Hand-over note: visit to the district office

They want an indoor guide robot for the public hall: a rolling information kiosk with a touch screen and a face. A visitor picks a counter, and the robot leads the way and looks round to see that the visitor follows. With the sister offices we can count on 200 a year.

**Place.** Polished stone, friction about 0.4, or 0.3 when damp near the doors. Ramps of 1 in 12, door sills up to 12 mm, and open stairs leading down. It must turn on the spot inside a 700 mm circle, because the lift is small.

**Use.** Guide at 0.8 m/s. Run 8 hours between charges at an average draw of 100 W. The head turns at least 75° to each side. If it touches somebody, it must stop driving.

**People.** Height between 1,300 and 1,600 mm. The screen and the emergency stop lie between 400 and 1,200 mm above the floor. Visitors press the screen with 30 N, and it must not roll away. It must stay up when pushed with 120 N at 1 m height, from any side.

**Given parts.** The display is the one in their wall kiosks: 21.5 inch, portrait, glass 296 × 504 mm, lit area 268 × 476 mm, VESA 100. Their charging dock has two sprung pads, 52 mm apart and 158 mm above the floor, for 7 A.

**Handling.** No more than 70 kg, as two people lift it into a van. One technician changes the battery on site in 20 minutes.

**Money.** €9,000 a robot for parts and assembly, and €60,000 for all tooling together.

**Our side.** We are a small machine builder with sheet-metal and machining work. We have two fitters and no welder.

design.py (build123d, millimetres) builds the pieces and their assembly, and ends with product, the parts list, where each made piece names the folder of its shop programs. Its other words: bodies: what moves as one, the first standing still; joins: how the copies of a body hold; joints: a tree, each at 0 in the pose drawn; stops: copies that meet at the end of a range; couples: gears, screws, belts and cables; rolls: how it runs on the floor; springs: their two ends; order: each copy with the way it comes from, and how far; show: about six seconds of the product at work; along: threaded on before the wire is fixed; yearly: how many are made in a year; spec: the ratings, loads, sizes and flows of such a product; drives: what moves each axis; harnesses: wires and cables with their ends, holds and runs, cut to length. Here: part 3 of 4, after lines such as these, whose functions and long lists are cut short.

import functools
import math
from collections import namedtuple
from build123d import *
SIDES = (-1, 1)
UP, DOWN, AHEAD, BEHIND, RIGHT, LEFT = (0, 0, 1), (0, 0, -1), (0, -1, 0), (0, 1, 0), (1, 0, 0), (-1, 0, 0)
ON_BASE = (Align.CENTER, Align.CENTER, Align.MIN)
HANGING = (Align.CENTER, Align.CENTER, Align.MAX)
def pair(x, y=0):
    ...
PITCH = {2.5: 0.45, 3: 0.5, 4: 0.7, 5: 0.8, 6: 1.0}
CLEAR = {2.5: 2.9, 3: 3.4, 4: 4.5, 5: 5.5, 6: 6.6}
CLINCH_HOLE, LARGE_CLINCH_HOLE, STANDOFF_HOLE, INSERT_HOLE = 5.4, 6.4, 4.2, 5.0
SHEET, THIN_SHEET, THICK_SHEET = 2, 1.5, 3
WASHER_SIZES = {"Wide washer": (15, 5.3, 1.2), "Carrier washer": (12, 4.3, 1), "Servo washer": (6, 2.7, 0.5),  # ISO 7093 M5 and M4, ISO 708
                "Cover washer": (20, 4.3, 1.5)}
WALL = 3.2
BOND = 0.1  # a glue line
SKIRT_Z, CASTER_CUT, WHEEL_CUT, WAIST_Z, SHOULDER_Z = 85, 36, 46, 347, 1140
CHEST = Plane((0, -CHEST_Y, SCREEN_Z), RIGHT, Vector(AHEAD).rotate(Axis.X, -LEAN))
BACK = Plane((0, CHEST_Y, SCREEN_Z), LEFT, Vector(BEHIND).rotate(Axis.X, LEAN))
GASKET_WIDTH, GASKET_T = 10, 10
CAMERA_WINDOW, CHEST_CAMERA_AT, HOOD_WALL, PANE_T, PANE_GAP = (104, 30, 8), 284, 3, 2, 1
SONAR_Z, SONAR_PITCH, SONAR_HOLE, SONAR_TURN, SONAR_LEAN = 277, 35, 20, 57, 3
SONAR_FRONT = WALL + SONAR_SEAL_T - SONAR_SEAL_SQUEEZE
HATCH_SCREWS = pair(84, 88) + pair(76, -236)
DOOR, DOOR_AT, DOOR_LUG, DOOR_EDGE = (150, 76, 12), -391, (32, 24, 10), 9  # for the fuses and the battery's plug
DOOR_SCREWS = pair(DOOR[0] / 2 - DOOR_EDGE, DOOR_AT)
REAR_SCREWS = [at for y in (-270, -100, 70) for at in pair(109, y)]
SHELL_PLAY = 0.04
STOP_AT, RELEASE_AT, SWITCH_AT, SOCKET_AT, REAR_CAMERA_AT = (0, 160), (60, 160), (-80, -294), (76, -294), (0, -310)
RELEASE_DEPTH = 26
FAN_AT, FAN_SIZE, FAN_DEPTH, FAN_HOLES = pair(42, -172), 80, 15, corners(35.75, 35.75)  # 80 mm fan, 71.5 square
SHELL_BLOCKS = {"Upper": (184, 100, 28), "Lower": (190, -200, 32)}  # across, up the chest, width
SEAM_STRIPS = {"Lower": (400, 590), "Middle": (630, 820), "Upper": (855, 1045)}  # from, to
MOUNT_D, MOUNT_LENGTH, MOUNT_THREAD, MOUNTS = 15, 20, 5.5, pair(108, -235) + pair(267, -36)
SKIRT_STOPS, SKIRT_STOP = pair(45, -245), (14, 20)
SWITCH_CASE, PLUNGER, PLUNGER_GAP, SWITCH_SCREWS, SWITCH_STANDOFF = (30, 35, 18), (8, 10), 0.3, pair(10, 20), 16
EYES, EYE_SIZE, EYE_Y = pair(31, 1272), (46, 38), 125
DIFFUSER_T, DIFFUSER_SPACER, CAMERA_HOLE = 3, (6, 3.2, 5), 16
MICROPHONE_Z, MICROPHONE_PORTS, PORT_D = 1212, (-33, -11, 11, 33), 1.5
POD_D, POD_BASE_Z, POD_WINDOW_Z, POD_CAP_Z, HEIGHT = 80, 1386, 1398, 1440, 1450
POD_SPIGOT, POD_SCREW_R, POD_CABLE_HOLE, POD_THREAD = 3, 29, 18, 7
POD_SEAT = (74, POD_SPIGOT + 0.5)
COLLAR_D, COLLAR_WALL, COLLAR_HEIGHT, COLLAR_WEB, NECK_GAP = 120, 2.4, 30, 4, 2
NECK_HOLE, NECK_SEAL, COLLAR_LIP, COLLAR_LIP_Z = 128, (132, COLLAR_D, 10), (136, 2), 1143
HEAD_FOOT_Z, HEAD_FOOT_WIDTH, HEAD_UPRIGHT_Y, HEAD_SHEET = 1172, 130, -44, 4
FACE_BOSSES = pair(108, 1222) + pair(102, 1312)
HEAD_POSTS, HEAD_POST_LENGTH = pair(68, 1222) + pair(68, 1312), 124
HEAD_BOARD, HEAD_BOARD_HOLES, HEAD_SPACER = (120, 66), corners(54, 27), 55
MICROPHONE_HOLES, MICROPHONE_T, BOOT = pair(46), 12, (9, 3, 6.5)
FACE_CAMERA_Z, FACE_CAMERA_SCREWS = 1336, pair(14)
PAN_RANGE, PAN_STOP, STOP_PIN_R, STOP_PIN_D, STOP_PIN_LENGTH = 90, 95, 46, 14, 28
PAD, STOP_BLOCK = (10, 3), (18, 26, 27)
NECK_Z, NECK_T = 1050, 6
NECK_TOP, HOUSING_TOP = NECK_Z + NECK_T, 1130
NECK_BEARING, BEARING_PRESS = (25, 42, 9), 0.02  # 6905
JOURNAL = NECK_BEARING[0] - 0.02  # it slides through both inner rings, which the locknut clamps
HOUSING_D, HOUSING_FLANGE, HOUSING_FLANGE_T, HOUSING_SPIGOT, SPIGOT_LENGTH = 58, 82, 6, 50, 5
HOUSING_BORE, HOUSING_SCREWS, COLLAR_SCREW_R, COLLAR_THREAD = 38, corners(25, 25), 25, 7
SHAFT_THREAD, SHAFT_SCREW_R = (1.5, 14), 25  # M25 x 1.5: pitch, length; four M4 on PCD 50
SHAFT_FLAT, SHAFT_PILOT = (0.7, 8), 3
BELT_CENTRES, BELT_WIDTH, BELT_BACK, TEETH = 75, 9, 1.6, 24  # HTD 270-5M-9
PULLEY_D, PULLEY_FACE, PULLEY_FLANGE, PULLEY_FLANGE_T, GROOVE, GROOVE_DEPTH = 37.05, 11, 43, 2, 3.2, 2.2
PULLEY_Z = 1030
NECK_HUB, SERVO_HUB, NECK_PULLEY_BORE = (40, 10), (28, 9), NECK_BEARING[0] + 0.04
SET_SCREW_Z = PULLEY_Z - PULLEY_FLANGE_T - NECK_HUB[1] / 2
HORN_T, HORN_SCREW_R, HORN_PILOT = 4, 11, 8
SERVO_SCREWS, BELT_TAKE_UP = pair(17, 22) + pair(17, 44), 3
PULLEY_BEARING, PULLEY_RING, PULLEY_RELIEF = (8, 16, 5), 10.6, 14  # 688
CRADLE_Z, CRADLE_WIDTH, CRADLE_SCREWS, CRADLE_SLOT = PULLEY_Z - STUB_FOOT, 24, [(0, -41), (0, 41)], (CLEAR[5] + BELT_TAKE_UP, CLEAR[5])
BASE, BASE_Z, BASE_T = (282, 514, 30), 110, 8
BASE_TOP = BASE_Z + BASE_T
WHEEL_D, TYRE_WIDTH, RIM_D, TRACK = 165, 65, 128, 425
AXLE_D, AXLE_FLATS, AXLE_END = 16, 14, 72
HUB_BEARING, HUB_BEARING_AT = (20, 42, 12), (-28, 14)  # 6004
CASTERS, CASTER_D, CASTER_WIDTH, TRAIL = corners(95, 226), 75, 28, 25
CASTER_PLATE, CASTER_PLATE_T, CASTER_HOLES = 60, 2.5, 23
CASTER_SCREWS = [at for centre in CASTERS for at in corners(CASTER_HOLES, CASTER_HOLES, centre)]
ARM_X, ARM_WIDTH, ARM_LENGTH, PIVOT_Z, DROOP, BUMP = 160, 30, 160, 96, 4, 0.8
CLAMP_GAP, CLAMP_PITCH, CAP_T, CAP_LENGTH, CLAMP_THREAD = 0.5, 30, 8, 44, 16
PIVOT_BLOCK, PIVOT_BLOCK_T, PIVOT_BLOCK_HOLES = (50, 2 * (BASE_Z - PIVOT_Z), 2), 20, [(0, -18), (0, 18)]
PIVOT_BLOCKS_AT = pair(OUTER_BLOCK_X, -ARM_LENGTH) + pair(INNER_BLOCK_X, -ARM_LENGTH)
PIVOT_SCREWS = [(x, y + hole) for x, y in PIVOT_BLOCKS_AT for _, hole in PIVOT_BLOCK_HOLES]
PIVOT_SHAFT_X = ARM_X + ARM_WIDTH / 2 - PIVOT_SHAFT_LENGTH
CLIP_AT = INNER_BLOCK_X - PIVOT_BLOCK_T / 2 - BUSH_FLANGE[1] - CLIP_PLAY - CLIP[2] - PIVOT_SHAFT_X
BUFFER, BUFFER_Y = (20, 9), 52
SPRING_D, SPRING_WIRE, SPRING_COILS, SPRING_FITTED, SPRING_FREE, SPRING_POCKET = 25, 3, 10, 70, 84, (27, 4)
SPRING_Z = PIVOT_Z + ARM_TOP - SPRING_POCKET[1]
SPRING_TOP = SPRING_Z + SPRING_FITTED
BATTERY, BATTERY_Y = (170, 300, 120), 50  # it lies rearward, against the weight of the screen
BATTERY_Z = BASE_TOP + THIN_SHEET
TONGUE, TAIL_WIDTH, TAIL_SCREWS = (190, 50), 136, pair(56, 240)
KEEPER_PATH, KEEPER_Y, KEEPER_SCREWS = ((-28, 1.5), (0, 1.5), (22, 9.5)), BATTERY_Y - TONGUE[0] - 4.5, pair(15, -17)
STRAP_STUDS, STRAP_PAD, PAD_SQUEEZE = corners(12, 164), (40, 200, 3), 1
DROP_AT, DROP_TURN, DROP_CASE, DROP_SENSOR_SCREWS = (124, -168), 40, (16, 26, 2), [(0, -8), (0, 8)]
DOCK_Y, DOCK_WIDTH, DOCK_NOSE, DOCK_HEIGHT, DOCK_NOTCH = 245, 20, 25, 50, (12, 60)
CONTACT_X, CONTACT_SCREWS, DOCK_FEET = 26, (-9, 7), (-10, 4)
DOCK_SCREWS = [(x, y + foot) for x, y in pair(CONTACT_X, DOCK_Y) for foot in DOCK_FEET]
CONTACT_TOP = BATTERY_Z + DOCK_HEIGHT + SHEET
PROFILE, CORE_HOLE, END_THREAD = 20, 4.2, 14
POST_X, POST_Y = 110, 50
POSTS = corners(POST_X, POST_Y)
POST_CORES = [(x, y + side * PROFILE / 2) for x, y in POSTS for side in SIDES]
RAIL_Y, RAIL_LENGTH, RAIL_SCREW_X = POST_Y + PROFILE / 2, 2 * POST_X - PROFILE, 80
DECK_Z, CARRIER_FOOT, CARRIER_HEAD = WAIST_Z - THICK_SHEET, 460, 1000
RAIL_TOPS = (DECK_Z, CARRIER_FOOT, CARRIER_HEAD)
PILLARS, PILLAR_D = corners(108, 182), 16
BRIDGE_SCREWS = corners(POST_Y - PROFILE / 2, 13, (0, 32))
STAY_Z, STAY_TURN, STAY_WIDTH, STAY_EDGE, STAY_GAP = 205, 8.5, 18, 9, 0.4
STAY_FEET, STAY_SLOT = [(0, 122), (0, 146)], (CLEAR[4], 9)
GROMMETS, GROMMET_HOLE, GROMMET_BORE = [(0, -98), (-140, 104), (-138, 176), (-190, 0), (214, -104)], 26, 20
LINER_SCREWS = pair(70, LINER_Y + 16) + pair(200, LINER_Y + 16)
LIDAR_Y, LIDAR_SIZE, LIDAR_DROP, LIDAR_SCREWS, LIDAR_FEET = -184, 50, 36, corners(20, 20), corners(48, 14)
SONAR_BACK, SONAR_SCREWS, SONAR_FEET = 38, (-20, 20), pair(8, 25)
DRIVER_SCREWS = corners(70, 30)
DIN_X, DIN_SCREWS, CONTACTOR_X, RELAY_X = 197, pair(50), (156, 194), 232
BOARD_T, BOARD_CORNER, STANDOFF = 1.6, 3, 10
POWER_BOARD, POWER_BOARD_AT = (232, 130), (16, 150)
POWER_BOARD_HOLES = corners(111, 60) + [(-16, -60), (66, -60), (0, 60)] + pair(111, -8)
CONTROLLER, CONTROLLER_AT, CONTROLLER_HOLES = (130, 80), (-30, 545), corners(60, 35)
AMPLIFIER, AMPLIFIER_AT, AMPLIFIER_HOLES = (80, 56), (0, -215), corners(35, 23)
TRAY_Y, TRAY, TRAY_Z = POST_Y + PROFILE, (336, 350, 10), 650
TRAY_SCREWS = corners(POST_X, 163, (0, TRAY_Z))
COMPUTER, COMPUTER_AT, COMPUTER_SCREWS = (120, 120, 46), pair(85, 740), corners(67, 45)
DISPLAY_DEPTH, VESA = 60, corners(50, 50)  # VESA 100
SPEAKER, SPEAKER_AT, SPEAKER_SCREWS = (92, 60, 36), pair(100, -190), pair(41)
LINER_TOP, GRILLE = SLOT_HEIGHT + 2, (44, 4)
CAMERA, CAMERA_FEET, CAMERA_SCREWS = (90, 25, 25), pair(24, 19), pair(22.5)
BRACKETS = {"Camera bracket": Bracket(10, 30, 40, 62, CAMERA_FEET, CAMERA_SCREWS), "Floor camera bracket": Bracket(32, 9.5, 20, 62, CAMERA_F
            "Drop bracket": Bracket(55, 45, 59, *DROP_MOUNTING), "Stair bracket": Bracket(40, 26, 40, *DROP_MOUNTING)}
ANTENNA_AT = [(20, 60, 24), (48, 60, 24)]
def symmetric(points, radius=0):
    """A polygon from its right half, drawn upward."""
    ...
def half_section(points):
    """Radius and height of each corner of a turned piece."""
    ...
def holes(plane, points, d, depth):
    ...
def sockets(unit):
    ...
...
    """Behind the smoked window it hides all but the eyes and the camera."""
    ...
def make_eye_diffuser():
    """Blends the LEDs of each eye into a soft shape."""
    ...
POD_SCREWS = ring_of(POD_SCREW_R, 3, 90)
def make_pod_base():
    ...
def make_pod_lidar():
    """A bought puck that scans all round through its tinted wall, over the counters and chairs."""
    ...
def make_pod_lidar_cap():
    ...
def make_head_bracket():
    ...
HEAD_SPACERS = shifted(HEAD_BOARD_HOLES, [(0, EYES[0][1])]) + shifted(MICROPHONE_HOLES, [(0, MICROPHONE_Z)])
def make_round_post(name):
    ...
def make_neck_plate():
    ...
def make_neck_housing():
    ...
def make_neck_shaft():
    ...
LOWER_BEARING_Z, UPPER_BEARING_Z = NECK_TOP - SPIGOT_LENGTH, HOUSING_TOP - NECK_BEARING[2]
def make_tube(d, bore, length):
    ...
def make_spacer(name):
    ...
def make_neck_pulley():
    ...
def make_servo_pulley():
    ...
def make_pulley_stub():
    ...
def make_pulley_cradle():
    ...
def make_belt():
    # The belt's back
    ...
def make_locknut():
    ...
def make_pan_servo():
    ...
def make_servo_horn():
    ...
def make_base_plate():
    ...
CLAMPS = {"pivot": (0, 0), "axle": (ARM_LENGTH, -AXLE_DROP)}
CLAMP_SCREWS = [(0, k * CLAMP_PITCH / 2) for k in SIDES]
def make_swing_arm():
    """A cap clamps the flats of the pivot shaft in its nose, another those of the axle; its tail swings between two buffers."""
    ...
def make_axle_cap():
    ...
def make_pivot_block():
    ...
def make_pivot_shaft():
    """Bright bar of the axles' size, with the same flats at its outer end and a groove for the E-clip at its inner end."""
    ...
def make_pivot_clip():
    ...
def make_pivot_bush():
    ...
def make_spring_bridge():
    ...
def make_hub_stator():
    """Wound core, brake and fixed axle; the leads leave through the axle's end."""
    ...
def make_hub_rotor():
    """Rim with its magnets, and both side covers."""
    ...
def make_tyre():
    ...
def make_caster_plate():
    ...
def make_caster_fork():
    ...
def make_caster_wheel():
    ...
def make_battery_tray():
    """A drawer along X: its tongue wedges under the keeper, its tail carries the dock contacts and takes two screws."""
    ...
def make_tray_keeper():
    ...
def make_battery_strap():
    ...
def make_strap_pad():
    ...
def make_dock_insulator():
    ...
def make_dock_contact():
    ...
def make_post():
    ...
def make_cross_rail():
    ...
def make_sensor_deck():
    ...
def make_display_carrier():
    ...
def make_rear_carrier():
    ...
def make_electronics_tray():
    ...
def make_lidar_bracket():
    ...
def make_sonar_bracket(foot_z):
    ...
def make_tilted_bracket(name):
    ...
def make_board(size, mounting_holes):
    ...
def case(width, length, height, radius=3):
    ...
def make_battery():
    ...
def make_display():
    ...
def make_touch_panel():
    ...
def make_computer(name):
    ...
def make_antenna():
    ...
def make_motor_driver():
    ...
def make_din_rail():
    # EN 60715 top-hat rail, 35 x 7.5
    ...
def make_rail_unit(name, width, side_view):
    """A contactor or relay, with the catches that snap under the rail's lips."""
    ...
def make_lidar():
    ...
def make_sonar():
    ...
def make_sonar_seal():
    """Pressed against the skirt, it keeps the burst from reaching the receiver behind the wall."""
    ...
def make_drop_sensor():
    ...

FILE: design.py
def make_bumper_mount():
    with BuildPart() as mount:
        Cylinder(MOUNT_D / 2, MOUNT_LENGTH, align=ON_BASE)
        for z in (0, MOUNT_LENGTH):
            holes(level(z), [(0, 0)], 4, MOUNT_THREAD)
    return mount.part


def make_bumper_switch():
    """The tip of its plunger is at y = 0."""
    with BuildPart() as switch:
        with BuildSketch(), Locations((0, PLUNGER[1] + SWITCH_CASE[1] / 2)):
            RectangleRounded(*SWITCH_CASE[:2], 2)
        extrude(amount=SWITCH_CASE[2])
        with Locations(upright(PLUNGER[1]).location * Pos(0, SWITCH_CASE[2] / 2)):
            Cylinder(PLUNGER[0] / 2, PLUNGER[1], align=ON_BASE)
        fillet(switch.edges().sort_by(Axis.Y)[0], 1.5)
        holes(Plane.XY, SWITCH_SCREWS, 4, SWITCH_CASE[2])
        sockets("Bumper switch")
    return switch.part


def make_depth_camera():
    with BuildPart() as camera:
        with BuildSketch(Plane.XZ):
            SlotOverall(*CAMERA[:2])
        extrude(amount=CAMERA[2])
        holes(upright(-CAMERA[2]), [(x, 0) for x in (-32, -16, 8, 32)], 9, 1)
        holes(Plane.XZ, CAMERA_SCREWS, 3, 6)
        sockets("Depth camera")
    return camera.part


def make_face_camera():
    with BuildPart() as camera:
        case(38, 28, 16)
        Cylinder(8, 54, align=ON_BASE)
        fillet(camera.edges().sort_by(Axis.Z)[-1], 4)
        holes(Plane.XY, FACE_CAMERA_SCREWS, 3, 7)
        sockets("Face camera")
    return camera.part


def make_microphone_array():
    with BuildPart() as array:
        case(102, 14, BOARD_T)
        case(80, 14, MICROPHONE_T)
        holes(level(MICROPHONE_T), [(x, 0) for x in MICROPHONE_PORTS], PORT_D, 2)
        holes(Plane.XY, MICROPHONE_HOLES, 3.2, BOARD_T)
        sockets("Microphone array")
    return array.part


def make_speaker():
    with BuildPart() as speaker:
        case(*SPEAKER, 6)
        Cone(25, 8, 8, align=ON_BASE, mode=Mode.SUBTRACT)
        holes(Plane.XY, SPEAKER_SCREWS, 3, 6)
        sockets("Speaker")
    return speaker.part


def make_fan():
    with BuildPart() as fan:
        case(FAN_SIZE, FAN_SIZE, FAN_DEPTH, 4)
        Hole(FAN_SIZE / 2 - 5)
        Cylinder(15, FAN_DEPTH, align=ON_BASE)
        with PolarLocations(25, 4, 45):
            Box(24, 3, 2, align=ON_BASE)
        with Locations((0, 0, 8.5)), PolarLocations(23, 7):
            Box(20, 15, 1, rotation=(35, 0, 0))
        holes(Plane.XY, FAN_HOLES, CLEAR[4], FAN_DEPTH)
        sockets("Fan")
    return fan.part


def make_stop_button():
    with BuildPart() as button:
        revolve(half_section([(0, -18), (11, -18), (11, 0), (15, 0), (15, 10), (10, 10), (10, 17), (20, 17), (20, 28), (0, 28)]), Axis.Z)
        fillet(button.edges().filter_by(GeomType.CIRCLE).sort_by(Axis.Z)[-1], 7)
    return button.part


def make_contact_block():
    """Screws onto the stop button from behind the panel."""
    with BuildPart() as block:
        case(30, 34, -44)
        holes(Plane.XY, [(0, 0)], 22, 19)
        sockets("Stop contacts")
    return block.part


def make_main_switch():
    with BuildPart() as switch:
        Cylinder(11, 32, align=HANGING)
        Cylinder(15, 5, align=ON_BASE)
        case(7, 26, 16)
        with Locations(*[(x, y, -32) for x, y in pair(5)]):
            Box(0.8, 6.3, 8, align=HANGING)
    return switch.part


def make_release_button():
    with BuildPart() as button:
        Cylinder(8, RELEASE_DEPTH, align=HANGING)
        Cylinder(10, 4, align=ON_BASE)
        Cylinder(7, 6, align=ON_BASE)
        fillet(button.edges().sort_by(Axis.Z)[-1], 1)
    return button.part


def make_charge_socket():
    with BuildPart() as socket:
        Cylinder(8, 16, align=HANGING)
        Cylinder(10, 6, align=ON_BASE)
        holes(level(6), [(0, 0)], 13, 10)
        with Locations(*pair(3)):
            Cylinder(1.2, 8)
    return socket.part


def make_grommet():
    bore, neck, rim = GROMMET_BORE / 2, GROMMET_HOLE / 2, GROMMET_HOLE / 2 + 2
    with BuildPart() as grommet:
        revolve(half_section([(bore, -2), (rim, -2), (rim, 0), (neck, 0), (neck, THICK_SHEET), (rim, THICK_SHEET), (rim, 5), (bore, 5)]), Axis.Z)
    return grommet.part


def make_rubber_foot(d, height):
    with BuildPart() as foot:
        Cone(0.42 * d, d / 2, height, align=HANGING)
    return foot.part


def make_hexagon(across, bore, length):
    with BuildPart() as nut:
        with BuildSketch():
            RegularPolygon(across / 2, 6, major_radius=False)
            Circle(bore / 2, mode=Mode.SUBTRACT)
        extrude(amount=length)
    return nut.part


def make_lock_nut():
    with BuildPart() as nut:
        add(make_hexagon(7, 4, 3.2))
        with Locations((0, 0, 3.2)):
            Cone(3.3, 2.8, 1.8, align=ON_BASE)
        Hole(2)
    return nut.part


# Screw heads: diameter, height, key
HEADS = {"ISO4762": {2.5: (4.5, 2.5, 2), 5: (8.5, 5, 4), 6: (10, 6, 5)},
         "ISO7380": {3: (5.7, 1.65, 2), 4: (7.6, 2.2, 2.5), 5: (9.5, 2.75, 3), 6: (10.5, 3.3, 4)},
         "TAPPING": {3.5: (6.6, 2.9, 2.5)}}


def make_screw(standard, d, length):
    head, height, key = HEADS[standard][d]
    with BuildPart() as screw:
        Cylinder(head / 2, height, align=ON_BASE)
        fillet(screw.edges().sort_by(Axis.Z)[-1], height * (0.1 if standard == "ISO4762" else 0.85))
        Cylinder(d / 2, length, align=HANGING)
        chamfer(screw.edges().sort_by(Axis.Z)[0], 0.12 * d)
        with BuildSketch(level(height)):
            RegularPolygon(key / 2, 6, major_radius=False)
        extrude(amount=-0.55 * height, mode=Mode.SUBTRACT)
    return screw.part


def make_set_screw():
    with BuildPart() as screw:
        Cylinder(2, 8, align=HANGING)
        chamfer(screw.edges().sort_by(Axis.Z)[0], 0.48)
        with BuildSketch():
            RegularPolygon(1, 6, major_radius=False)
        extrude(amount=-2.3, mode=Mode.SUBTRACT)
    return screw.part


def make_stud(length):
    with BuildPart() as stud:
        Cylinder(2, length, align=ON_BASE)
    return stud.part


def make_clinch_nut(d, hole, body):
    with BuildPart() as nut:
        Cylinder(body / 2, 2, align=ON_BASE)
        Cylinder(hole / 2, 0.9, align=HANGING)
        Hole(d / 2)
    return nut.part


def make_insert():
    with BuildPart() as insert:
        Cylinder(INSERT_HOLE / 2, 6, align=HANGING)
        Hole(2)
    return insert.part


def make_slot_nut():
    """Its sprung ball bears on the slot's floor and keeps it where it is put."""
    with BuildPart() as nut:
        extrude(Plane.YZ * symmetric([(3.1, -5.5), (5.2, -3.4), (5.2, -1.8), (2.95, -1.8), (2.95, -0.6)]), 8, both=True)
        with Locations((5.5, 0, -5)):
            Sphere(1.5)
        Hole(2.5)
    return nut.part


# ---- Places

def seat(at, out, along=None):
    return Plane(origin=at, x_dir=along, z_dir=out).location


def from_above(points, z):
    return [seat((x, y, z), UP, RIGHT) for x, y in points]


def from_below(points, z):
    return [seat((x, y, z), DOWN, RIGHT) for x, y in points]


def on_face(place, points, z=0):
    return [place * Pos(x, y, z) for x, y in points]


def behind_face(place, points, z=0):
    return [place * Pos(x, y, -z) * Rot(0, 180, 0) for x, y in points]


def numbered(piece, numbers):
    return [f"{piece}-{k}" for k in numbers]


def each(piece, count):
    return numbered(piece, range(1, count + 1))


def repeated(names, times):
    return [name for name in names for _ in range(times)]


PIVOTS = [Pos(side * ARM_X, -ARM_LENGTH, PIVOT_Z) for side in SIDES]
PIVOT_SHAFTS = [seat((side * PIVOT_SHAFT_X, -ARM_LENGTH, PIVOT_Z), (side, 0, 0), UP) for side in SIDES]
PIVOT_BLOCKS = [Pos(*at, PIVOT_Z) for at in PIVOT_BLOCKS_AT]
BUSH_SIDES = (*SIDES, *reversed(SIDES))
HUBS = [seat((side * TRACK / 2, 0, WHEEL_D / 2), (side, 0, 0), BEHIND) for side in SIDES]
RAILS = [(side * RAIL_Y, top - PROFILE / 2) for top in RAIL_TOPS for side in SIDES]
CARRIER, PANEL, HEAD_WEB = CARRIER_FACE.location, PANEL_FACE.location, upright(FACE_BOSS_Y).location
BLOCKS = [f"{row} block {hand}-1" for row in SHELL_BLOCKS for hand in ("left", "right")]
UNITS = {
    "Battery": [Pos(0, BATTERY_Y, BATTERY_Z)],
    "Motor driver": [Pos(0, 0, WAIST_Z)],
    "Contactor": [Pos(x, 0, WAIST_Z) for x in CONTACTOR_X],
    "Safety relay": [Pos(RELAY_X, 0, WAIST_Z)],
    "Lidar": [Pos(0, LIDAR_Y, DECK_Z - LIDAR_DROP)],
    "Sonar": [place * LEANING for place in SONARS],
    "Drop sensor": [*[place * sensor_seat("Drop bracket") for place in DROP_BRACKETS], *[place * sensor_seat("Stair bracket") for place in STAIR_BRACKETS]],
    "Bumper switch": BUMPER_SWITCHES,
    "Navigation computer": [seat((COMPUTER_AT[0][0], TRAY_Y + SHEET, COMPUTER_AT[0][1]), BEHIND, LEFT)],
    "Interface computer": [seat((COMPUTER_AT[1][0], TRAY_Y + SHEET, COMPUTER_AT[1][1]), BEHIND, LEFT)],
    "Display": [CHEST.location],
    "Speaker": from_above(SPEAKER_AT, WAIST_Z + LINER_TOP),
    "Fan": behind_face(PANEL, FAN_AT, SHEET),
    "Depth camera": [*[place * sensor_seat("Camera bracket") for place in CAMERA_BRACKETS], FLOOR_BRACKET * sensor_seat("Floor camera bracket")],
    "Stop contacts": on_face(PANEL, [STOP_AT], -SHEET),
    "Pan servo": [Pos(BELT_CENTRES, 0, NECK_TOP)],
    "Face camera": on_face(HEAD_WEB, [(0, FACE_CAMERA_Z)]),
    "Pod lidar": [Pos(0, 0, POD_WINDOW_Z)],
    "Microphone array": on_face(HEAD_WEB, [(0, MICROPHONE_Z)], HEAD_SPACER),
    "Power board": [Pos(*POWER_BOARD_AT, DECK_Z + STANDOFF)],
    "Base controller": [seat((CONTROLLER_AT[0], TRAY_Y + STANDOFF, CONTROLLER_AT[1]), BEHIND, LEFT)],
    "Amplifier": behind_face(CARRIER, [AMPLIFIER_AT], STANDOFF),
    "Head board": on_face(HEAD_WEB, [(0, EYES[0][1])], HEAD_SPACER),
}
BOARD_MOUNTS = (("Power board", POWER_BOARD_HOLES, "Sensor deck-1"), ("Base controller", CONTROLLER_HOLES, "Electronics tray-1"),
                ("Amplifier", AMPLIFIER_HOLES, "Display carrier-1"))

# Screwed joints: the screw, the seats of its heads, its nut, how deep that lies, what each nut is pressed into, and its washer.
# Screws that turn in metal have a locking patch on their threads.
Fixing = namedtuple("Fixing", "screw seats nut grip hosts washer", defaults=(None, 0, (), None))
FIXINGS = {
    "casters": Fixing("Button screw M6x10", from_below(CASTER_SCREWS, BASE_Z - CASTER_PLATE_T)),
    "pivot blocks": Fixing("Cap screw M6x35", from_below(PIVOT_SCREWS, BASE_Z - PIVOT_BLOCK[1])),
    **{f"{clamp} {k}": Fixing("Button screw M6x20", behind_face(pivot * Pos(0, *at), CLAMP_SCREWS, AXLE_FLATS / 2 + CAP_T))
       for k, pivot in enumerate(PIVOTS, 1) for clamp, at in CLAMPS.items()},
    "post feet": Fixing("Cap screw M5x20", from_below(POST_CORES, BASE_Z)),
    "neck plate": Fixing("Cap screw M5x16", from_above(POST_CORES, NECK_TOP)),
    **{f"rail {k}": Fixing("Button screw M5x30", [seat((side * (POST_X + PROFILE / 2), y, z), (side, 0, 0)) for side in SIDES], washer="Wide washer")
       for k, (y, z) in enumerate(RAILS, 1)},
    **{f"bridge {k}": Fixing("Button screw M5x30", [place * seat((x, -PROFILE, z), AHEAD) for x, z in BRIDGE_SCREWS], "Clinch nut M5", PROFILE + THICK_SHEET,
                             [f"Spring bridge-{k}"] * 4, "Wide washer") for k, place in enumerate(BRIDGES, 1)},
    **{f"spring seat {k}": Fixing("Button screw M5x10", from_above([at], SPRING_TOP + THICK_SHEET)) for k, at in enumerate(pair(ARM_X), 1)},
    "keeper": Fixing("Button screw M4x10", from_above(shifted(KEEPER_SCREWS, [(0, KEEPER_Y)]), BASE_TOP + THICK_SHEET)),
    "battery tray": Fixing("Button screw M5x10", from_above(TAIL_SCREWS, BATTERY_Z)),
    **{f"drop sensor {k}": Fixing("Button screw M3x6", [place * seat((x, SHEET, z), BEHIND) for x, z in DROP_SENSOR_SCREWS])
       for k, place in enumerate(UNITS["Drop sensor"], 1)},
    "drop brackets": Fixing("Button screw M4x8", from_above(DROP_SCREWS, BASE_TOP + SHEET)),
    "stair brackets": Fixing("Button screw M4x8", from_above(STAIR_SCREWS, WAIST_Z + LINER_TOP + SHEET), "Clinch nut", SHEET + THIN_SHEET, ["Slot liner-1"] * 4),
    "skirt stops": Fixing("Cap screw M5x16", from_below(SKIRT_STOPS, BASE_Z)),
    **{f"stay {k}": Fixing("Button screw M4x10", from_above(in_plan([place], STAY_FEET), BRIDGE_TOP + SHEET), "Clinch nut", SHEET + THICK_SHEET,
                           [f"Spring bridge-{k}"] * 2, "Carrier washer") for k, place in enumerate(STAYS, 1)},
    "mount feet": Fixing("Button screw M4x8", from_below(MOUNTS, FRAME_Z)),
    "mount heads": Fixing("Button screw M4x8", from_above(MOUNTS, WAIST_Z)),
    "bumper switches": Fixing("Button screw M3x25", [at for place in BUMPER_SWITCHES for at in behind_face(place, SWITCH_SCREWS)],
                              "Long standoff", SWITCH_CASE[2] + SWITCH_STANDOFF, ["Sensor deck-1"] * 4),
    "shell rests": Fixing("Button screw M4x8", from_below(REST_SCREWS, DECK_Z), "Insert", THICK_SHEET, each("Shell rest", 2)),
    "dock feet": Fixing("Button screw M4x8", from_below(DOCK_SCREWS, BASE_TOP), "Insert", THIN_SHEET, repeated(each("Dock insulator", 2), 2)),
    "dock contacts": Fixing("Button screw M4x8", from_above(shifted([(0, y) for y in CONTACT_SCREWS], pair(CONTACT_X, DOCK_Y)), CONTACT_TOP),
                            "Insert", SHEET, repeated(each("Dock insulator", 2), 2)),
    "pillar feet": Fixing("Cap screw M6x16", from_below(PILLARS, BASE_Z)),
    "pillar heads": Fixing("Button screw M6x12", from_above(PILLARS, WAIST_Z)),
    **{f"on rail {k}": Fixing("Button screw M5x8", from_above(pair(RAIL_SCREW_X, y), z + PROFILE / 2 + sheet), "Slot nut", sheet)
       for k, ((y, z), sheet) in enumerate(zip(RAILS, [THICK_SHEET] * 2 + [SHEET] * 4), 1)},
    "lidar": Fixing("Button screw M3x6", behind_face(UNITS["Lidar"][0], LIDAR_SCREWS, SHEET)),
    "lidar bracket": Fixing("Button screw M4x8", from_above(shifted(LIDAR_FEET, [(0, LIDAR_Y)]), WAIST_Z), "Clinch nut", THICK_SHEET + SHEET, ["Lidar bracket-1"] * 4),
    **{f"sonar {k}": Fixing("Button screw M3x6", [place * seat((0, SONAR_BACK + SHEET, z), BEHIND) for z in SONAR_SCREWS]) for k, place in enumerate(UNITS["Sonar"], 1)},
    **{f"sonar bracket {k}": Fixing("Button screw M4x8", on_face(place, SONAR_FEET, z + THICK_SHEET - SONAR_Z), "Clinch nut", THICK_SHEET + SHEET, [bracket] * 2)
       for k, (place, z, bracket) in enumerate(zip(SONARS, SONAR_FOOT_Z, SONAR_BRACKETS), 1)},
    "liner": Fixing("Button screw M4x8", from_above(LINER_SCREWS, WAIST_Z + THIN_SHEET), "Clinch nut", THICK_SHEET + THIN_SHEET, ["Sensor deck-1"] * 4),
    "driver": Fixing("Button screw M4x8", from_above(DRIVER_SCREWS, WAIST_Z + SHEET), "Clinch nut", THICK_SHEET + SHEET, ["Sensor deck-1"] * 4),
    "relay rail": Fixing("Button screw M4x8", from_above(shifted(DIN_SCREWS, [(DIN_X, 0)]), WAIST_Z + 1), "Clinch nut", THICK_SHEET + 1, ["Sensor deck-1"] * 2),
    **{board: Fixing("Button screw M3x6", on_face(UNITS[board][0], points, BOARD_T), "Standoff", BOARD_T + STANDOFF, [host] * len(points))
       for board, points, host in BOARD_MOUNTS},
    **{lug: Fixing("Button screw M4x8", from_above([at], z), "Insert", THICK_SHEET, [lug])
       for lugs, points, z in ((FRONT_LUGS, FRONT_LUG_SCREWS, FRAME_TOP), (REAR_LUGS, REAR_LUG_SCREWS, WAIST_Z)) for lug, at in zip(lugs, points)},
    "tray": Fixing("Button screw M5x8", [seat((x, TRAY_Y + SHEET, z), BEHIND, UP) for x, z in TRAY_SCREWS], "Slot nut", SHEET),
    "computers": Fixing("Button screw M4x8", [seat((x, TRAY_Y + 2 * SHEET, z), BEHIND) for x, z in shifted(COMPUTER_SCREWS, COMPUTER_AT)],
                        "Clinch nut", 2 * SHEET, ["Electronics tray-1"] * 8),
    "display": Fixing("Button screw M4x8", behind_face(CARRIER, VESA, SHEET), washer="Carrier washer"),
    "speakers": Fixing("Button screw M3x6", from_below(shifted(SPEAKER_SCREWS, SPEAKER_AT), WAIST_Z + LINER_TOP - THIN_SHEET)),
    "front shell": Fixing("Button screw M4x8", behind_face(CARRIER, BLOCK_SCREWS, SHEET), "Insert", SHEET, repeated(BLOCKS, 2), "Carrier washer"),
    "rear shell": Fixing("Button screw M4x10", on_face(BACK.location, REAR_SCREWS, SHELL_PLAY), "Clinch nut", WALL + 2 * SHELL_PLAY + SHEET, ["Rear carrier-1"] * 6, "Cover washer"),
    **{cover: Fixing("Button screw M4x10", list(seats.values()), "Insert", WALL + 2 * BOND - SHELL_PLAY, list(seats), "Cover washer")
       for cover, seats in (("rear skirt", SKIRT_SEATS), ("flanks", SHELL_SEATS))},
    **{f"stay end {k}": Fixing("Button screw M4x10", [place], "Clinch nut", WALL + STAY_GAP + SHEET, [f"Skirt stay-{k}"], "Cover washer") for k, place in enumerate(STAY_SEATS, 1)},
    "fuse door": Fixing("Button screw M4x10", on_face(PANEL, DOOR_SCREWS, THICK_SHEET), "Insert", THICK_SHEET, each("Door lug", 2)),
    "hatch": Fixing("Button screw M4x8", on_face(PANEL, HATCH_SCREWS, THICK_SHEET), "Clinch nut", THICK_SHEET + SHEET, ["Rear carrier-1"] * 4),
    **{f"depth camera {k}": Fixing("Button screw M3x6", [place * seat((x, SHEET, z), BEHIND) for x, z in CAMERA_SCREWS]) for k, place in enumerate(UNITS["Depth camera"], 1)},
    "camera bracket 1": Fixing("Button screw M4x8", from_above(CHEST_CAMERA_FEET, NECK_TOP + SHEET)),
    "camera bracket 2": Fixing("Button screw M4x8", from_above(REAR_CAMERA_FEET, CARRIER_FOOT + 2 * SHEET), "Clinch nut", 2 * SHEET, ["Rear carrier-1"] * 2),
    "camera bracket 3": Fixing("Button screw M4x8", on_face(FLOOR_BRACKET, CAMERA_FEET, SHEET), "Clinch nut", SHEET + THIN_SHEET, ["Slot liner-1"] * 2),
    "housing": Fixing("Cap screw M5x12", from_above(HOUSING_SCREWS, NECK_TOP + HOUSING_FLANGE_T)),
    "collar": Fixing("Button screw M3x10", from_above(ring_of(COLLAR_SCREW_R, 3, 90), HOUSING_TOP + COLLAR_WEB)),
    "servo": Fixing("Cap screw M2.5x10", from_below(shifted(SERVO_SCREWS, [(BELT_CENTRES, 0)]), NECK_Z), washer="Servo washer"),
    "servo pulley": Fixing("Cap screw M2.5x25", from_below(shifted(ring_of(HORN_SCREW_R, 4), [(BELT_CENTRES, 0)]), PULLEY_Z)),
    "stub": Fixing("Button screw M4x8", from_below([(BELT_CENTRES, 0)], CRADLE_Z - THICK_SHEET)),
    "cradle": Fixing("Button screw M5x8", from_below(shifted(CRADLE_SCREWS, [(BELT_CENTRES, 0)]), NECK_Z - THICK_SHEET)),
    "head bracket": Fixing("Button screw M4x10", from_above(ring_of(SHAFT_SCREW_R, 4, 45), HEAD_FOOT_Z + HEAD_SHEET)),
    "stop pin": Fixing("Button screw M5x10", from_above([(0, STOP_PIN_R)], HEAD_FOOT_Z + HEAD_SHEET)),
    "head spacers": Fixing("Button screw M3x8", behind_face(HEAD_WEB, HEAD_SPACERS, HEAD_SHEET)),
    "eyes": Fixing("Button screw M3x16", on_face(UNITS["Head board"][0], HEAD_BOARD_HOLES, BOARD_T + DIFFUSER_SPACER[2] + DIFFUSER_T)),
    "microphones": Fixing("Button screw M3x6", on_face(UNITS["Microphone array"][0], MICROPHONE_HOLES, BOARD_T)),
    "face camera": Fixing("Button screw M3x8", behind_face(UNITS["Face camera"][0], FACE_CAMERA_SCREWS, HEAD_SHEET)),
    "pod": Fixing("Button screw M3x25", from_below(POD_SCREWS, POD_BASE_Z - HEAD_SHEET)),
    "head posts": Fixing("Button screw M4x10", on_face(HEAD_WEB, HEAD_POSTS)),
    "front head shell": Fixing("Tapping screw", behind_face(HEAD_WEB, FACE_BOSSES, HEAD_SHEET)),
    "rear head shell": Fixing("Button screw M4x8", [seat((x, REAR_BOSS_Y + SHEET, z), BEHIND) for x, z in HEAD_POSTS]),
}
HEAD_FIXINGS = list(FIXINGS)[list(FIXINGS).index("head bracket"):]


def list_fasteners():
    """The places of each kind of screw, nut and washer, and the copies that each screwed joint takes."""
    places, screws, nuts, washers = {}, {}, {}, {}

    def copy_at(piece, place):
        places.setdefault(piece, []).append(place)
        return f"{piece}-{len(places[piece])}"

    for name, fixing in FIXINGS.items():
        over = Pos(0, 0, WASHER_SIZES[fixing.washer][2] if fixing.washer else 0)
        under = Pos(0, 0, -fixing.grip) * Rot(180 * (fixing.nut in ("Clinch nut", "Clinch nut M5")), 0, 0)
        screws[name] = [copy_at(fixing.screw, place * over) for place in fixing.seats]
        nuts[name] = [copy_at(fixing.nut, place * under) for place in fixing.seats if fixing.nut]
        washers[name] = [copy_at(fixing.washer, place) for place in fixing.seats if fixing.washer]
    return places, screws, nuts, washers


FASTENERS, SCREWS, NUTS, WASHERS = list_fasteners()


def at_each(places, piece):
    return [place * piece for place in places]


def screws_of(standard, d, length):
    kind = {"ISO4762": "Cap", "ISO7380": "Button"}[standard]
    return at_each(FASTENERS[f"{kind} screw M{d}x{length}"], make_screw(standard, d, length))


def washers_of(name):
    return at_each(FASTENERS[name], make_tube(*WASHER_SIZES[name]))


if __name__ == "__main__":
    across = Rot(0, 90, 0)
    swivels = [Pos(*at) for at in CASTERS]
    neck_bearings = [Pos(0, 0, LOWER_BEARING_Z), Pos(0, 0, UPPER_BEARING_Z)]
    fan_studs = shifted(FAN_HOLES, FAN_AT)
    battery, eyes = UNITS["Battery"][0], UNITS["Head board"][0]
    assembly = Compound(children=[
        Pos(0, 0, BASE_Z) * make_base_plate(),  # Base plate-1
        *at_each(swivels, make_caster_plate()),  # Caster plate
        *at_each(swivels, make_caster_fork()),  # Caster fork
        *at_each([at * Pos(0, TRAIL, CASTER_D / 2) * across for at in swivels], make_caster_wheel()),  # Caster wheel
        *at_each(PIVOT_BLOCKS, make_pivot_block()),  # Pivot block
        *at_each([at * seat((side * PIVOT_BLOCK_T / 2, 0, 0), (-side, 0, 0)) for at, side in zip(PIVOT_BLOCKS, BUSH_SIDES)], make_pivot_bush()),  # Pivot bush
        *at_each(PIVOT_SHAFTS, make_pivot_shaft()),  # Pivot shaft
        *at_each([at * Pos(0, 0, CLIP_AT) for at in PIVOT_SHAFTS], make_pivot_clip()),  # Pivot clip
        *at_each(PIVOTS, make_swing_arm()),  # Swing arm
        *at_each([at * Pos(0, y, z - AXLE_FLATS / 2 - CAP_T) for y, z in (CLAMPS["axle"], CLAMPS["pivot"]) for at in PIVOTS], make_axle_cap()),  # Axle cap
        *at_each(HUBS, make_hub_stator()),  # Hub stator
        *at_each(HUBS, make_hub_rotor()),  # Hub rotor
        *at_each([at * Pos(0, 0, z) for at in HUBS for z in HUB_BEARING_AT], make_tube(HUB_BEARING[1], HUB_BEARING[0] + 0.06, HUB_BEARING[2])),  # Hub bearing
        *at_each(HUBS, make_tyre()),  # Tyre
        *at_each(from_above(pair(ARM_X, BUFFER_Y), SPRING_TOP) + from_below(pair(ARM_X, BUFFER_Y), BASE_TOP), make_rubber_foot(*BUFFER)),  # Buffer
        *at_each(from_above(pair(ARM_X), SPRING_Z), make_tube(SPRING_D, SPRING_D - 2 * SPRING_WIRE, SPRING_FITTED)),  # Wheel spring
        *at_each(from_above(pair(ARM_X), SPRING_TOP), make_round_post("Spring seat")),  # Spring seat
        *at_each(BRIDGES, make_spring_bridge()),  # Spring bridge
        Pos(0, KEEPER_Y, BASE_TOP) * make_tray_keeper(),  # Tray keeper-1
        Location((0, BATTERY_Y, BASE_TOP), 90) * make_battery_tray(),  # Battery tray-1

        *at_each(on_face(battery, STRAP_STUDS, -THIN_SHEET), make_stud(10)),  # Strap stud
        battery * make_battery(),  # Battery-1
        battery * make_battery_strap(),  # Battery strap-1
        battery * Pos(0, 0, BATTERY[2] - PAD_SQUEEZE) * make_strap_pad(),  # Strap pad-1
        *at_each(on_face(battery, STRAP_STUDS, THIN_SHEET), make_lock_nut()),  # Strap nut
        *at_each(DROP_BRACKETS, make_tilted_bracket("Drop bracket")),  # Drop bracket
        *at_each(STAIR_BRACKETS, make_tilted_bracket("Stair bracket")),  # Stair bracket
        *at_each(UNITS["Drop sensor"], make_drop_sensor()),  # Drop sensor
        *at_each(from_below(SKIRT_STOPS, BASE_TOP), make_round_post("Skirt stop")),  # Skirt stop
        *at_each(STAYS, make_skirt_stay()),  # Skirt stay
        *at_each([seat((x - DOCK_WIDTH / 2, y, BATTERY_Z), RIGHT, BEHIND) for x, y in pair(CONTACT_X, DOCK_Y)], make_dock_insulator()),  # Dock insulator
        *at_each(from_above(pair(CONTACT_X, DOCK_Y), BATTERY_Z + DOCK_HEIGHT), make_dock_contact()),  # Dock contact
        *at_each([Location((x, y, BASE_TOP), 180 * (y < 0)) for x, y in POSTS], make_post()),  # Post
        *at_each([Pos(-RAIL_LENGTH / 2, y, z) * across for y, z in RAILS], make_cross_rail()),  # Cross rail
        *at_each(from_above(PILLARS, DECK_Z), make_round_post("Pillar")),  # Pillar
        Pos(0, 0, DECK_Z) * make_sensor_deck(),  # Sensor deck-1
        *at_each(from_above(GROMMETS, DECK_Z), make_grommet()),  # Grommet
        Location((0, LIDAR_Y, DECK_Z), 90) * make_lidar_bracket(),  # Lidar bracket-1
        UNITS["Lidar"][0] * make_lidar(),  # Lidar-1
        Pos(0, 0, WAIST_Z) * make_slot_liner(),  # Slot liner-1
        *at_each(SHELL_RESTS, make_shell_rest()),  # Shell rest
        Pos(0, 0, FRAME_Z) * make_bumper_frame(),  # Bumper frame-1
        *at_each(from_above(MOUNTS, FRAME_TOP), make_bumper_mount()),  # Bumper mount
        *at_each(BUMPER_SWITCHES, make_bumper_switch()),  # Bumper switch
        *at_each(FRONT_SONARS, make_sonar_bracket(FRAME_Z)),  # Front sonar bracket
        *at_each(SONARS[3:], make_sonar_bracket(DECK_Z)),  # Sonar bracket
        *at_each(UNITS["Sonar"], make_sonar()),  # Sonar
        *at_each([place * upright(SONAR_FRONT).location for place in UNITS["Sonar"]], make_sonar_seal()),  # Sonar seal
        UNITS["Motor driver"][0] * make_motor_driver(),  # Motor driver-1
        Pos(DIN_X, 0, WAIST_Z) * make_din_rail(),  # Relay rail-1
        *at_each(UNITS["Contactor"], make_rail_unit("Contactor", 36, [(42, 3), (42, 48), (22, 48), (22, 66)])),  # Contactor
        UNITS["Safety relay"][0] * make_rail_unit("Safety relay", 35, [(48, 3), (48, 92), (36, 104)]),  # Safety relay-1
        UNITS["Power board"][0] * make_board(POWER_BOARD, POWER_BOARD_HOLES),  # Power board-1
        upright(TRAY_Y + SHEET).location * make_electronics_tray(),  # Electronics tray-1
        UNITS["Navigation computer"][0] * make_computer("Navigation computer"),  # Navigation computer-1
        UNITS["Interface computer"][0] * make_computer("Interface computer"),  # Interface computer-1
        *at_each([UNITS["Navigation computer"][0] * seat(at, BEHIND) for at in ANTENNA_AT], make_antenna()),  # Antenna
        UNITS["Base controller"][0] * make_board(CONTROLLER, CONTROLLER_HOLES),  # Base controller-1
        Location() * make_display_carrier(),  # Display carrier-1
        CHEST.location * make_display(),  # Display-1
        CHEST.location * make_touch_panel(),  # Touch panel-1
        *at_each(UNITS["Speaker"], make_speaker()),  # Speaker
        UNITS["Amplifier"][0] * make_board(AMPLIFIER, AMPLIFIER_HOLES),  # Amplifier-1
        Location() * make_rear_carrier(),  # Rear carrier-1
        *at_each(UNITS["Fan"], make_fan()),  # Fan
        *at_each(behind_face(PANEL, fan_studs), make_stud(25)),  # Fan stud
        *at_each(behind_face(PANEL, fan_studs, SHEET + FAN_DEPTH), make_lock_nut()),  # Fan nut
        PANEL * Pos(*STOP_AT) * make_stop_button(),  # Stop button-1
        UNITS["Stop contacts"][0] * make_contact_block(),  # Stop contacts-1
        PANEL * Pos(*SWITCH_AT) * make_main_switch(),  # Main switch-1
        *at_each(behind_face(PANEL, [SWITCH_AT], SHEET), make_hexagon(27, 22, 5)),  # Switch nut
        PANEL * Pos(*SOCKET_AT) * make_charge_socket(),  # Charge socket-1
        PANEL * Pos(*RELEASE_AT) * make_release_button(),  # Release button-1
        *at_each(behind_face(PANEL, [SOCKET_AT, RELEASE_AT], SHEET), make_hexagon(19, 16, 4)),  # Socket nut
        *at_each(CAMERA_BRACKETS, make_tilted_bracket("Camera bracket")),  # Camera bracket
        FLOOR_BRACKET * make_tilted_bracket("Floor camera bracket"),  # Floor camera bracket-1
        *at_each(UNITS["Depth camera"], make_depth_camera()),  # Depth camera
        Pos(0, 0, NECK_Z) * make_neck_plate(),  # Neck plate-1
        Pos(0, 0, NECK_TOP) * make_neck_housing(),  # Neck housing-1
        *at_each(neck_bearings, make_tube(NECK_BEARING[1], 30.1, NECK_BEARING[2])),  # Neck bearing outer ring
        *at_each(neck_bearings, make_tube(30, NECK_BEARING[0], NECK_BEARING[2])),  # Neck bearing inner ring
        Pos(0, 0, HEAD_FOOT_Z) * make_neck_shaft(),  # Neck shaft-1
        Pos(0, 0, LOWER_BEARING_Z + NECK_BEARING[2]) * make_spacer("Bearing spacer"),  # Bearing spacer-1
        Pos(0, 0, PULLEY_Z + PULLEY_FACE) * make_spacer("Pulley spacer"),  # Pulley spacer-1
        Pos(0, 0, PULLEY_Z) * make_neck_pulley(),  # Neck pulley-1
        seat((SHAFT_FLAT[0] - JOURNAL / 2 - 8, 0, SET_SCREW_Z), LEFT) * make_set_screw(),  # Set screw-1
        seat((0, 0, PULLEY_Z - PULLEY_FLANGE_T - NECK_HUB[1]), DOWN) * make_locknut(),  # Locknut-1
        UNITS["Pan servo"][0] * make_pan_servo(),  # Pan servo-1
        UNITS["Pan servo"][0] * make_servo_horn(),  # Servo horn-1
        seat((BELT_CENTRES, 0, PULLEY_Z + PULLEY_FACE), DOWN, RIGHT) * make_servo_pulley(),  # Servo pulley-1
        Pos(BELT_CENTRES, 0, PULLEY_Z) * make_tube(PULLEY_BEARING[1], PULLEY_RING + 0.1, PULLEY_BEARING[2]),  # Pulley bearing outer ring-1
        Pos(BELT_CENTRES, 0, PULLEY_Z) * make_tube(PULLEY_RING, PULLEY_BEARING[0], PULLEY_BEARING[2]),  # Pulley bearing inner ring-1
        Pos(BELT_CENTRES, 0, CRADLE_Z) * make_pulley_stub(),  # Pulley stub-1
        Pos(BELT_CENTRES, 0, CRADLE_Z) * make_pulley_cradle(),  # Pulley cradle-1
        Pos(BELT_CENTRES / 2, 0, PULLEY_Z + 1) * make_belt(),  # Belt-1
        Pos(0, 0, HOUSING_TOP) * make_neck_collar(),  # Neck collar-1
        Pos(0, 0, COLLAR_LIP_Z - NECK_SEAL[2]) * make_neck_seal(),  # Neck seal-1
        *at_each([Pos(0, 0, HOUSING_TOP) * at for at in stop_pad_places()], make_rubber_foot(*PAD)),  # Stop pad
        Location() * make_head_bracket(),  # Head bracket-1
        Pos(0, STOP_PIN_R, HEAD_FOOT_Z) * make_round_post("Stop pin"),  # Stop pin-1
        *at_each(on_face(HEAD_WEB, HEAD_POSTS, -HEAD_SHEET), make_round_post("Head post")),  # Head post
        *at_each(on_face(HEAD_WEB, HEAD_SPACERS), make_hexagon(5.5, 3, HEAD_SPACER)),  # Hex spacer
        eyes * make_board(HEAD_BOARD, HEAD_BOARD_HOLES),  # Head board-1
        *at_each(on_face(eyes, HEAD_BOARD_HOLES, BOARD_T), make_tube(*DIFFUSER_SPACER)),  # Diffuser spacer
        eyes * Pos(0, 0, BOARD_T + DIFFUSER_SPACER[2]) * make_eye_diffuser(),  # Eye diffuser-1
        UNITS["Microphone array"][0] * make_microphone_array(),  # Microphone array-1
        *at_each(on_face(UNITS["Microphone array"][0], [(x, 0) for x in MICROPHONE_PORTS], MICROPHONE_T), make_tube(*BOOT)),  # Sound boot
        UNITS["Face camera"][0] * make_face_camera(),  # Face camera-1
        Pos(0, 0, POD_BASE_Z) * make_pod_base(),  # Pod base-1
        UNITS["Pod lidar"][0] * make_pod_lidar(),  # Pod lidar-1
        Pos(0, 0, POD_CAP_Z) * make_pod_lidar_cap(),  # Pod lidar cap-1
        Location() * make_front_head_shell(),  # Front head shell-1
        Location() * make_rear_head_shell(),  # Rear head shell-1
        Location() * make_face_window(),  # Face window-1
        Location() * make_face_mask(),  # Face mask-1
        Location() * make_front_skirt(),  # Front skirt-1
        TURNED * make_rear_skirt(),  # Rear skirt-1
        *at_each([FRONT_LUGS[lug] for lug in each("Skirt lug", 2)], make_skirt_lug(forked=False)),  # Skirt lug
        FRONT_LUGS["Bumper lug left-1"] * make_skirt_lug(-1, forked=False),  # Bumper lug left-1
        FRONT_LUGS["Bumper lug right-1"] * make_skirt_lug(1, forked=False),  # Bumper lug right-1
        *at_each([REAR_LUGS[lug] for lug in each("Back lug", 2)], make_skirt_lug()),  # Back lug
        REAR_LUGS["Flank lug left-1"] * make_skirt_lug(-1),  # Flank lug left-1
        REAR_LUGS["Flank lug right-1"] * make_skirt_lug(1),  # Flank lug right-1
        Location() * make_front_shell(),  # Front shell-1
        Location() * make_chest_surround(),  # Chest surround-1
        CHEST.offset(BOND - GASKET_T).location * make_screen_gasket(),  # Screen gasket-1
        hood_plane().location * make_camera_hood(),  # Camera hood-1
        *at_each([hood_plane().offset(-PANE_T).location, PANEL * Pos(*REAR_CAMERA_AT)], make_camera_pane()),  # Camera pane
        *at_each([TURNED, Rot()], make_seam_strip("Lower")),  # Lower strip
        *at_each([TURNED, Rot()], make_seam_strip("Middle")),  # Middle strip
        *at_each([TURNED, Rot()], make_seam_strip("Upper")),  # Upper strip
        block_place("Upper", -1) * make_shell_block("Upper", -1),  # Upper block left-1
        block_place("Upper", 1) * make_shell_block("Upper", 1),  # Upper block right-1
        block_place("Lower", -1) * make_shell_block("Lower", -1),  # Lower block left-1
        block_place("Lower", 1) * make_shell_block("Lower", 1),  # Lower block right-1
        Location() * make_rear_shell(),  # Rear shell-1
        PANEL * make_hatch(),  # Hatch-1
        *at_each([PANEL * Location(at, 180 * (at[0] < 0)) for at in pair(DOOR[0] / 2, DOOR_AT)], make_door_lug()),  # Door lug
        PANEL * make_fuse_door(),  # Fuse door-1
        *screws_of("ISO4762", 2.5, 10),  # Cap screw M2.5x10
        *screws_of("ISO4762", 2.5, 25),  # Cap screw M2.5x25
        *screws_of("ISO4762", 5, 12),  # Cap screw M5x12
        *screws_of("ISO4762", 5, 16),  # Cap screw M5x16
        *screws_of("ISO4762", 5, 20),  # Cap screw M5x20
        *screws_of("ISO4762", 6, 16),  # Cap screw M6x16
        *screws_of("ISO4762", 6, 35),  # Cap screw M6x35
        *screws_of("ISO7380", 3, 6),  # Button screw M3x6
        *screws_of("ISO7380", 3, 8),  # Button screw M3x8
        *screws_of("ISO7380", 3, 10),  # Button screw M3x10
        *screws_of("ISO7380", 3, 16),  # Button screw M3x16
        *screws_of("ISO7380", 3, 25),  # Button screw M3x25
        *screws_of("ISO7380", 4, 8),  # Button screw M4x8
        *screws_of("ISO7380", 4, 10),  # Button screw M4x10
        *screws_of("ISO7380", 5, 8),  # Button screw M5x8
        *screws_of("ISO7380", 5, 10),  # Button screw M5x10
        *screws_of("ISO7380", 5, 30),  # Button screw M5x30
        *screws_of("ISO7380", 6, 10),  # Button screw M6x10
        *screws_of("ISO7380", 6, 12),  # Button screw M6x12
        *screws_of("ISO7380", 6, 20),  # Button screw M6x20
        *at_each(FASTENERS["Tapping screw"], make_screw("TAPPING", 3.5, 13)),  # Tapping screw
        *washers_of("Wide washer"),  # Wide washer
        *washers_of("Carrier washer"),  # Carrier washer
        *washers_of("Servo washer"),  # Servo washer
        *washers_of("Cover washer"),  # Cover washer
        *at_each(FASTENERS["Slot nut"], make_slot_nut()),  # Slot nut
        *at_each(FASTENERS["Clinch nut"], make_clinch_nut(4, CLINCH_HOLE, 7.9)),  # Clinch nut
        *at_each(FASTENERS["Clinch nut M5"], make_clinch_nut(5, LARGE_CLINCH_HOLE, 8.7)),  # Clinch nut M5
        *at_each(FASTENERS["Insert"], make_insert()),  # Insert
        *at_each(FASTENERS["Standoff"], make_tube(STANDOFF_HOLE, 3, STANDOFF)),  # Standoff
        *at_each(FASTENERS["Long standoff"], make_tube(STANDOFF_HOLE, 3, SWITCH_STANDOFF)),  # Long standoff
    ])


# ---- Pieces

STEEL, SHEET_ALLOY, BAR_ALLOY, PROFILE_ALLOY = "mild steel S235", "aluminium 5052-H32", "aluminium 6061-T6", "aluminium 6063-T6"
WHITE, BLACK, BLACK_PAINT = "#f4f3f0 plastic", "black plastic", "black paint"
MADE = {
    (STEEL, BLACK_PAINT): ["Base plate", "Axle cap", "Spring bridge", "Battery tray", "Battery strap", "Tray keeper"],
    (SHEET_ALLOY, "aluminium"): ["Electronics tray", "Display carrier", "Rear carrier", "Lidar bracket", "Sonar bracket", "Front sonar bracket", *BRACKETS,
                                 "Head bracket", "Pulley cradle", "Skirt stay"],
    (SHEET_ALLOY, BLACK_PAINT): ["Sensor deck", "Slot liner", "Bumper frame"],
    (BAR_ALLOY, "aluminium"): ["Pivot block", "Swing arm", "Pillar", "Spring seat", "Neck plate", "Neck housing", "Neck shaft", "Bearing spacer", "Pulley spacer",
                               "Neck pulley", "Servo pulley", "Pulley stub", "Stop pin", "Head post", "Skirt stop"],
    (PROFILE_ALLOY, "aluminium"): ["Post", "Cross rail"],
    ("steel C45", "blackened steel"): ["Pivot shaft"],
    ("spring steel", "blackened steel"): ["Wheel spring"],
    ("copper", "nickel"): ["Dock contact"],
    ("acetal (POM)", BLACK): ["Pivot bush", "Dock insulator"],
    ("foam", "black rubber"): ["Strap pad", "Screen gasket", "Sonar seal"],
    ("foam", WHITE): ["Neck seal"],
    ("ABS", WHITE): ["Front shell", "Rear shell", "Front skirt", "Rear skirt", "Hatch", "Fuse door", "Door lug", "Front head shell", "Rear head shell", "Neck collar",
                     "Skirt lug", "Back lug", "Flank lug left", "Flank lug right", "Upper block left", "Upper block right", "Lower block left", "Lower block right",
                     "Bumper lug left", "Bumper lug right", "Shell rest", *[f"{name} strip" for name in SEAM_STRIPS]],
    ("ABS", BLACK): ["Pod base", "Camera hood"],
    ("ABS", "#0b0d18 plastic"): ["Face mask"],
    ("PC", "#1d1f25 plastic"): ["Chest surround"],
    ("PC", "#0b0d18 clear"): ["Face window"],
    ("acrylic", "#1d1f25 clear"): ["Camera pane"],
    ("acrylic", "#2f9bf0 plastic"): ["Eye diffuser"],
    ("FR4", "green plastic"): ["Power board", "Base controller", "Amplifier", "Head board"],
}


def bought(name, finish, grams, material=None, threads=()):
    return {"bought": name, "finish": finish, "grams": grams, **({"material": material} if material else {}), "threads": list(threads)}


def thread(d, start, end, pitch=None, male=False):
    return {"male": male, "d": d, "pitch": pitch or PITCH[d], "from": start, "to": end}


def threads_up(points, d, depth, z=0):
    return [thread(d, (x, y, z), (x, y, z + depth)) for x, y in points]


HUB_MOTOR = "brushless hub motor 165 mm 24 V 150 W with Hall sensors, 4096-count encoder and spring-applied 5 Nm brake with hand release"
CASTER = "swivel castor 75 mm with ball race, 60 kg"
SERVO = "bus servo 12 V 200:1, 6 Nm stall, 12-bit absolute encoder (MX-64R)"
TOUCH_DISPLAY = "21.5 inch open-frame touch display 12 V 20 W"
NECK_BALL_BEARING, PULLEY_BALL_BEARING = "ball bearing 6905-2RS 25x42x9", "ball bearing 688-2RS 8x16x5"
STOP_SWITCH = "latching emergency stop switch 22 mm, 2 NC, 24 V 3 A"
POD_LIDAR = "360 degree time-of-flight lidar puck 80 mm, 30 m, USB 5 V 2 W"
MAIN_SWITCH, CHARGE_SOCKET = "rotary main switch 32 V 30 A", "charging socket GX16 2-pin 30 V 7 A"
BOUGHT = {
    "Hub stator": bought(HUB_MOTOR, "blackened steel", 1950, "steel"),
    "Hub rotor": bought(HUB_MOTOR, BLACK_PAINT, 1150, "aluminium"),
    "Hub bearing": bought(HUB_MOTOR, "steel", 68, "steel"),  # its inner ring stands still with the axle
    "Tyre": bought(HUB_MOTOR, "black rubber", 600, "rubber"),
    "Caster plate": bought(CASTER, "zinc steel", 140, "steel"),
    "Caster fork": bought(CASTER, "zinc steel", 170, "steel"),
    "Caster wheel": bought(CASTER, "#3a3d3e plastic", 110, "PA6"),
    "Battery": bought("LiFePO4 battery pack 25.6 V 40 Ah with protection (BMS) and charge gauge on CAN, thermistor and 30 A fuse", "#27406e plastic", 8200),
    "Motor driver": bought("dual hub motor driver 24 V (20 to 36) 2 x 15 A, CAN, with quick-stop input and regulated high-side brake outputs", BLACK_PAINT, 430),
    "Contactor": bought("DC contactor 1-pole 25 A with mirror contact, coil 24 V with suppressor", "light grey plastic", 230),
    "Safety relay": bought("two-channel safety relay 24 V with bumper input, feedback loop, instant and delayed outputs", "yellow plastic", 260),
    "Relay rail": bought("top-hat rail EN 60715 35 x 7.5 x 128", "zinc steel", 45, "steel"),
    "Navigation computer": bought("fanless navigation computer 19 V 25 W", "dark grey paint", 950,
                                  threads=[thread(6.35, (x, y, z), (x, y - 8, z), 0.706) for x, y, z in ANTENNA_AT]),
    "Interface computer": bought("fanless interface computer 19 V 15 W", "dark grey paint", 850),
    "Antenna": bought("dual-band antenna, SMA", BLACK, 12, threads=[thread(6.35, (0, 0, 0), (0, 0, -6), 0.706, True)]),
    "Display": bought(TOUCH_DISPLAY, BLACK_PAINT, 3000, threads=threads_up(VESA, 4, 8, -DISPLAY_DEPTH)),
    "Touch panel": bought(TOUCH_DISPLAY, "#e6f4e8 plastic", 1700, "glass"),
    "Lidar": bought("2D lidar 270 degrees 12 V 4 W, Ethernet", BLACK, 130, threads=threads_up(LIDAR_SCREWS, 3, 6)),
    "Sonar": bought("ultrasonic range sensor 5 V, RS-485, with an auxiliary input", BLACK, 25,
                    threads=[thread(3, (0, SONAR_BACK, z), (0, SONAR_BACK - 6, z)) for z in SONAR_SCREWS]),
    "Drop sensor": bought("infrared time-of-flight range sensor 5 V, 2 degree beam, 2 m on a dark floor, 100 Hz", BLACK, 8,
                          threads=[thread(3, (x, 0, z), (x, -6, z)) for x, z in DROP_SENSOR_SCREWS]),
    "Bumper mount": bought("rubber-metal mount 15 x 20, M4 female at both ends, 55 Shore A, 5 N/mm in shear", "black rubber", 8, "rubber",
                           [thread(4, (0, 0, 0), (0, 0, MOUNT_THREAD)), thread(4, (0, 0, MOUNT_LENGTH), (0, 0, MOUNT_LENGTH - MOUNT_THREAD))]),
    "Depth camera": bought("stereo depth camera, USB 5 V 2 W", "#2c2f3a plastic", 72, threads=[thread(3, (x, 0, z), (x, -6, z)) for x, z in CAMERA_SCREWS]),
    "Face camera": bought("camera module, USB 5 V 1 W", BLACK, 30, threads=threads_up(FACE_CAMERA_SCREWS, 3, 7)),
    "Pod lidar": bought(POD_LIDAR, "#17405e plastic", 165, threads=threads_up(POD_SCREWS, 3, POD_THREAD, POD_SEAT[1])),
    "Pod lidar cap": bought(POD_LIDAR, "#d9dadf plastic", 25),
    "Diffuser spacer": bought("spacer sleeve 6 x 3.2 x 5", BLACK, 0.1, "PA6"),
    "Microphone array": bought("four-microphone array, USB 5 V", BLACK, 18),
    "Sound boot": bought("self-adhesive silicone boot 9 x 3 x 6.5", "black rubber", 0.2, "silicone rubber"),
    "Speaker": bought("boxed loudspeaker 8 ohm 10 W", BLACK, 170, threads=threads_up(SPEAKER_SCREWS, 3, 6)),
    "Fan": bought("fan 80 x 15, 12 V 1.5 W", BLACK, 60),
    "Stop button": bought(STOP_SWITCH, "#d0201a plastic", 30, threads=[thread(22, (0, 0, 0), (0, 0, -18), 1, True)]),
    "Stop contacts": bought("contact block for the emergency stop switch, 2 NC", "yellow plastic", 35, threads=[thread(22, (0, 0, 0), (0, 0, -19), 1)]),
    "Main switch": bought(MAIN_SWITCH, BLACK, 40, threads=[thread(22, (0, 0, 0), (0, 0, -32), 1, True)]),
    "Bumper switch": bought("plunger limit switch, 1 NC with positive opening, 24 V 1 A, opens at 1.2 of its 8 mm", "dark grey plastic", 30),
    "Release button": bought("momentary push button switch 16 mm, 1 NO, 36 V 3 A", "#1f5fbf plastic", 15, threads=[thread(16, (0, 0, 0), (0, 0, -RELEASE_DEPTH), 1, True)]),
    "Switch nut": bought("panel nut M22 x 1", "nickel", 8, "brass", [thread(22, (0, 0, 0), (0, 0, 5), 1)]),
    "Charge socket": bought(CHARGE_SOCKET, "nickel", 14, threads=[thread(16, (0, 0, 0), (0, 0, -16), 1, True)]),
    "Socket nut": bought("panel nut M16 x 1", "nickel", 4, "brass", [thread(16, (0, 0, 0), (0, 0, 4), 1)]),
    "Pan servo": bought(SERVO, BLACK, 125, threads=threads_up(SERVO_SCREWS, 2.5, 6)),
    "Servo horn": bought(SERVO, "aluminium", 10, "aluminium", threads_up(ring_of(HORN_SCREW_R, 4), 2.5, HORN_T - 0.1, -HORN_T)),
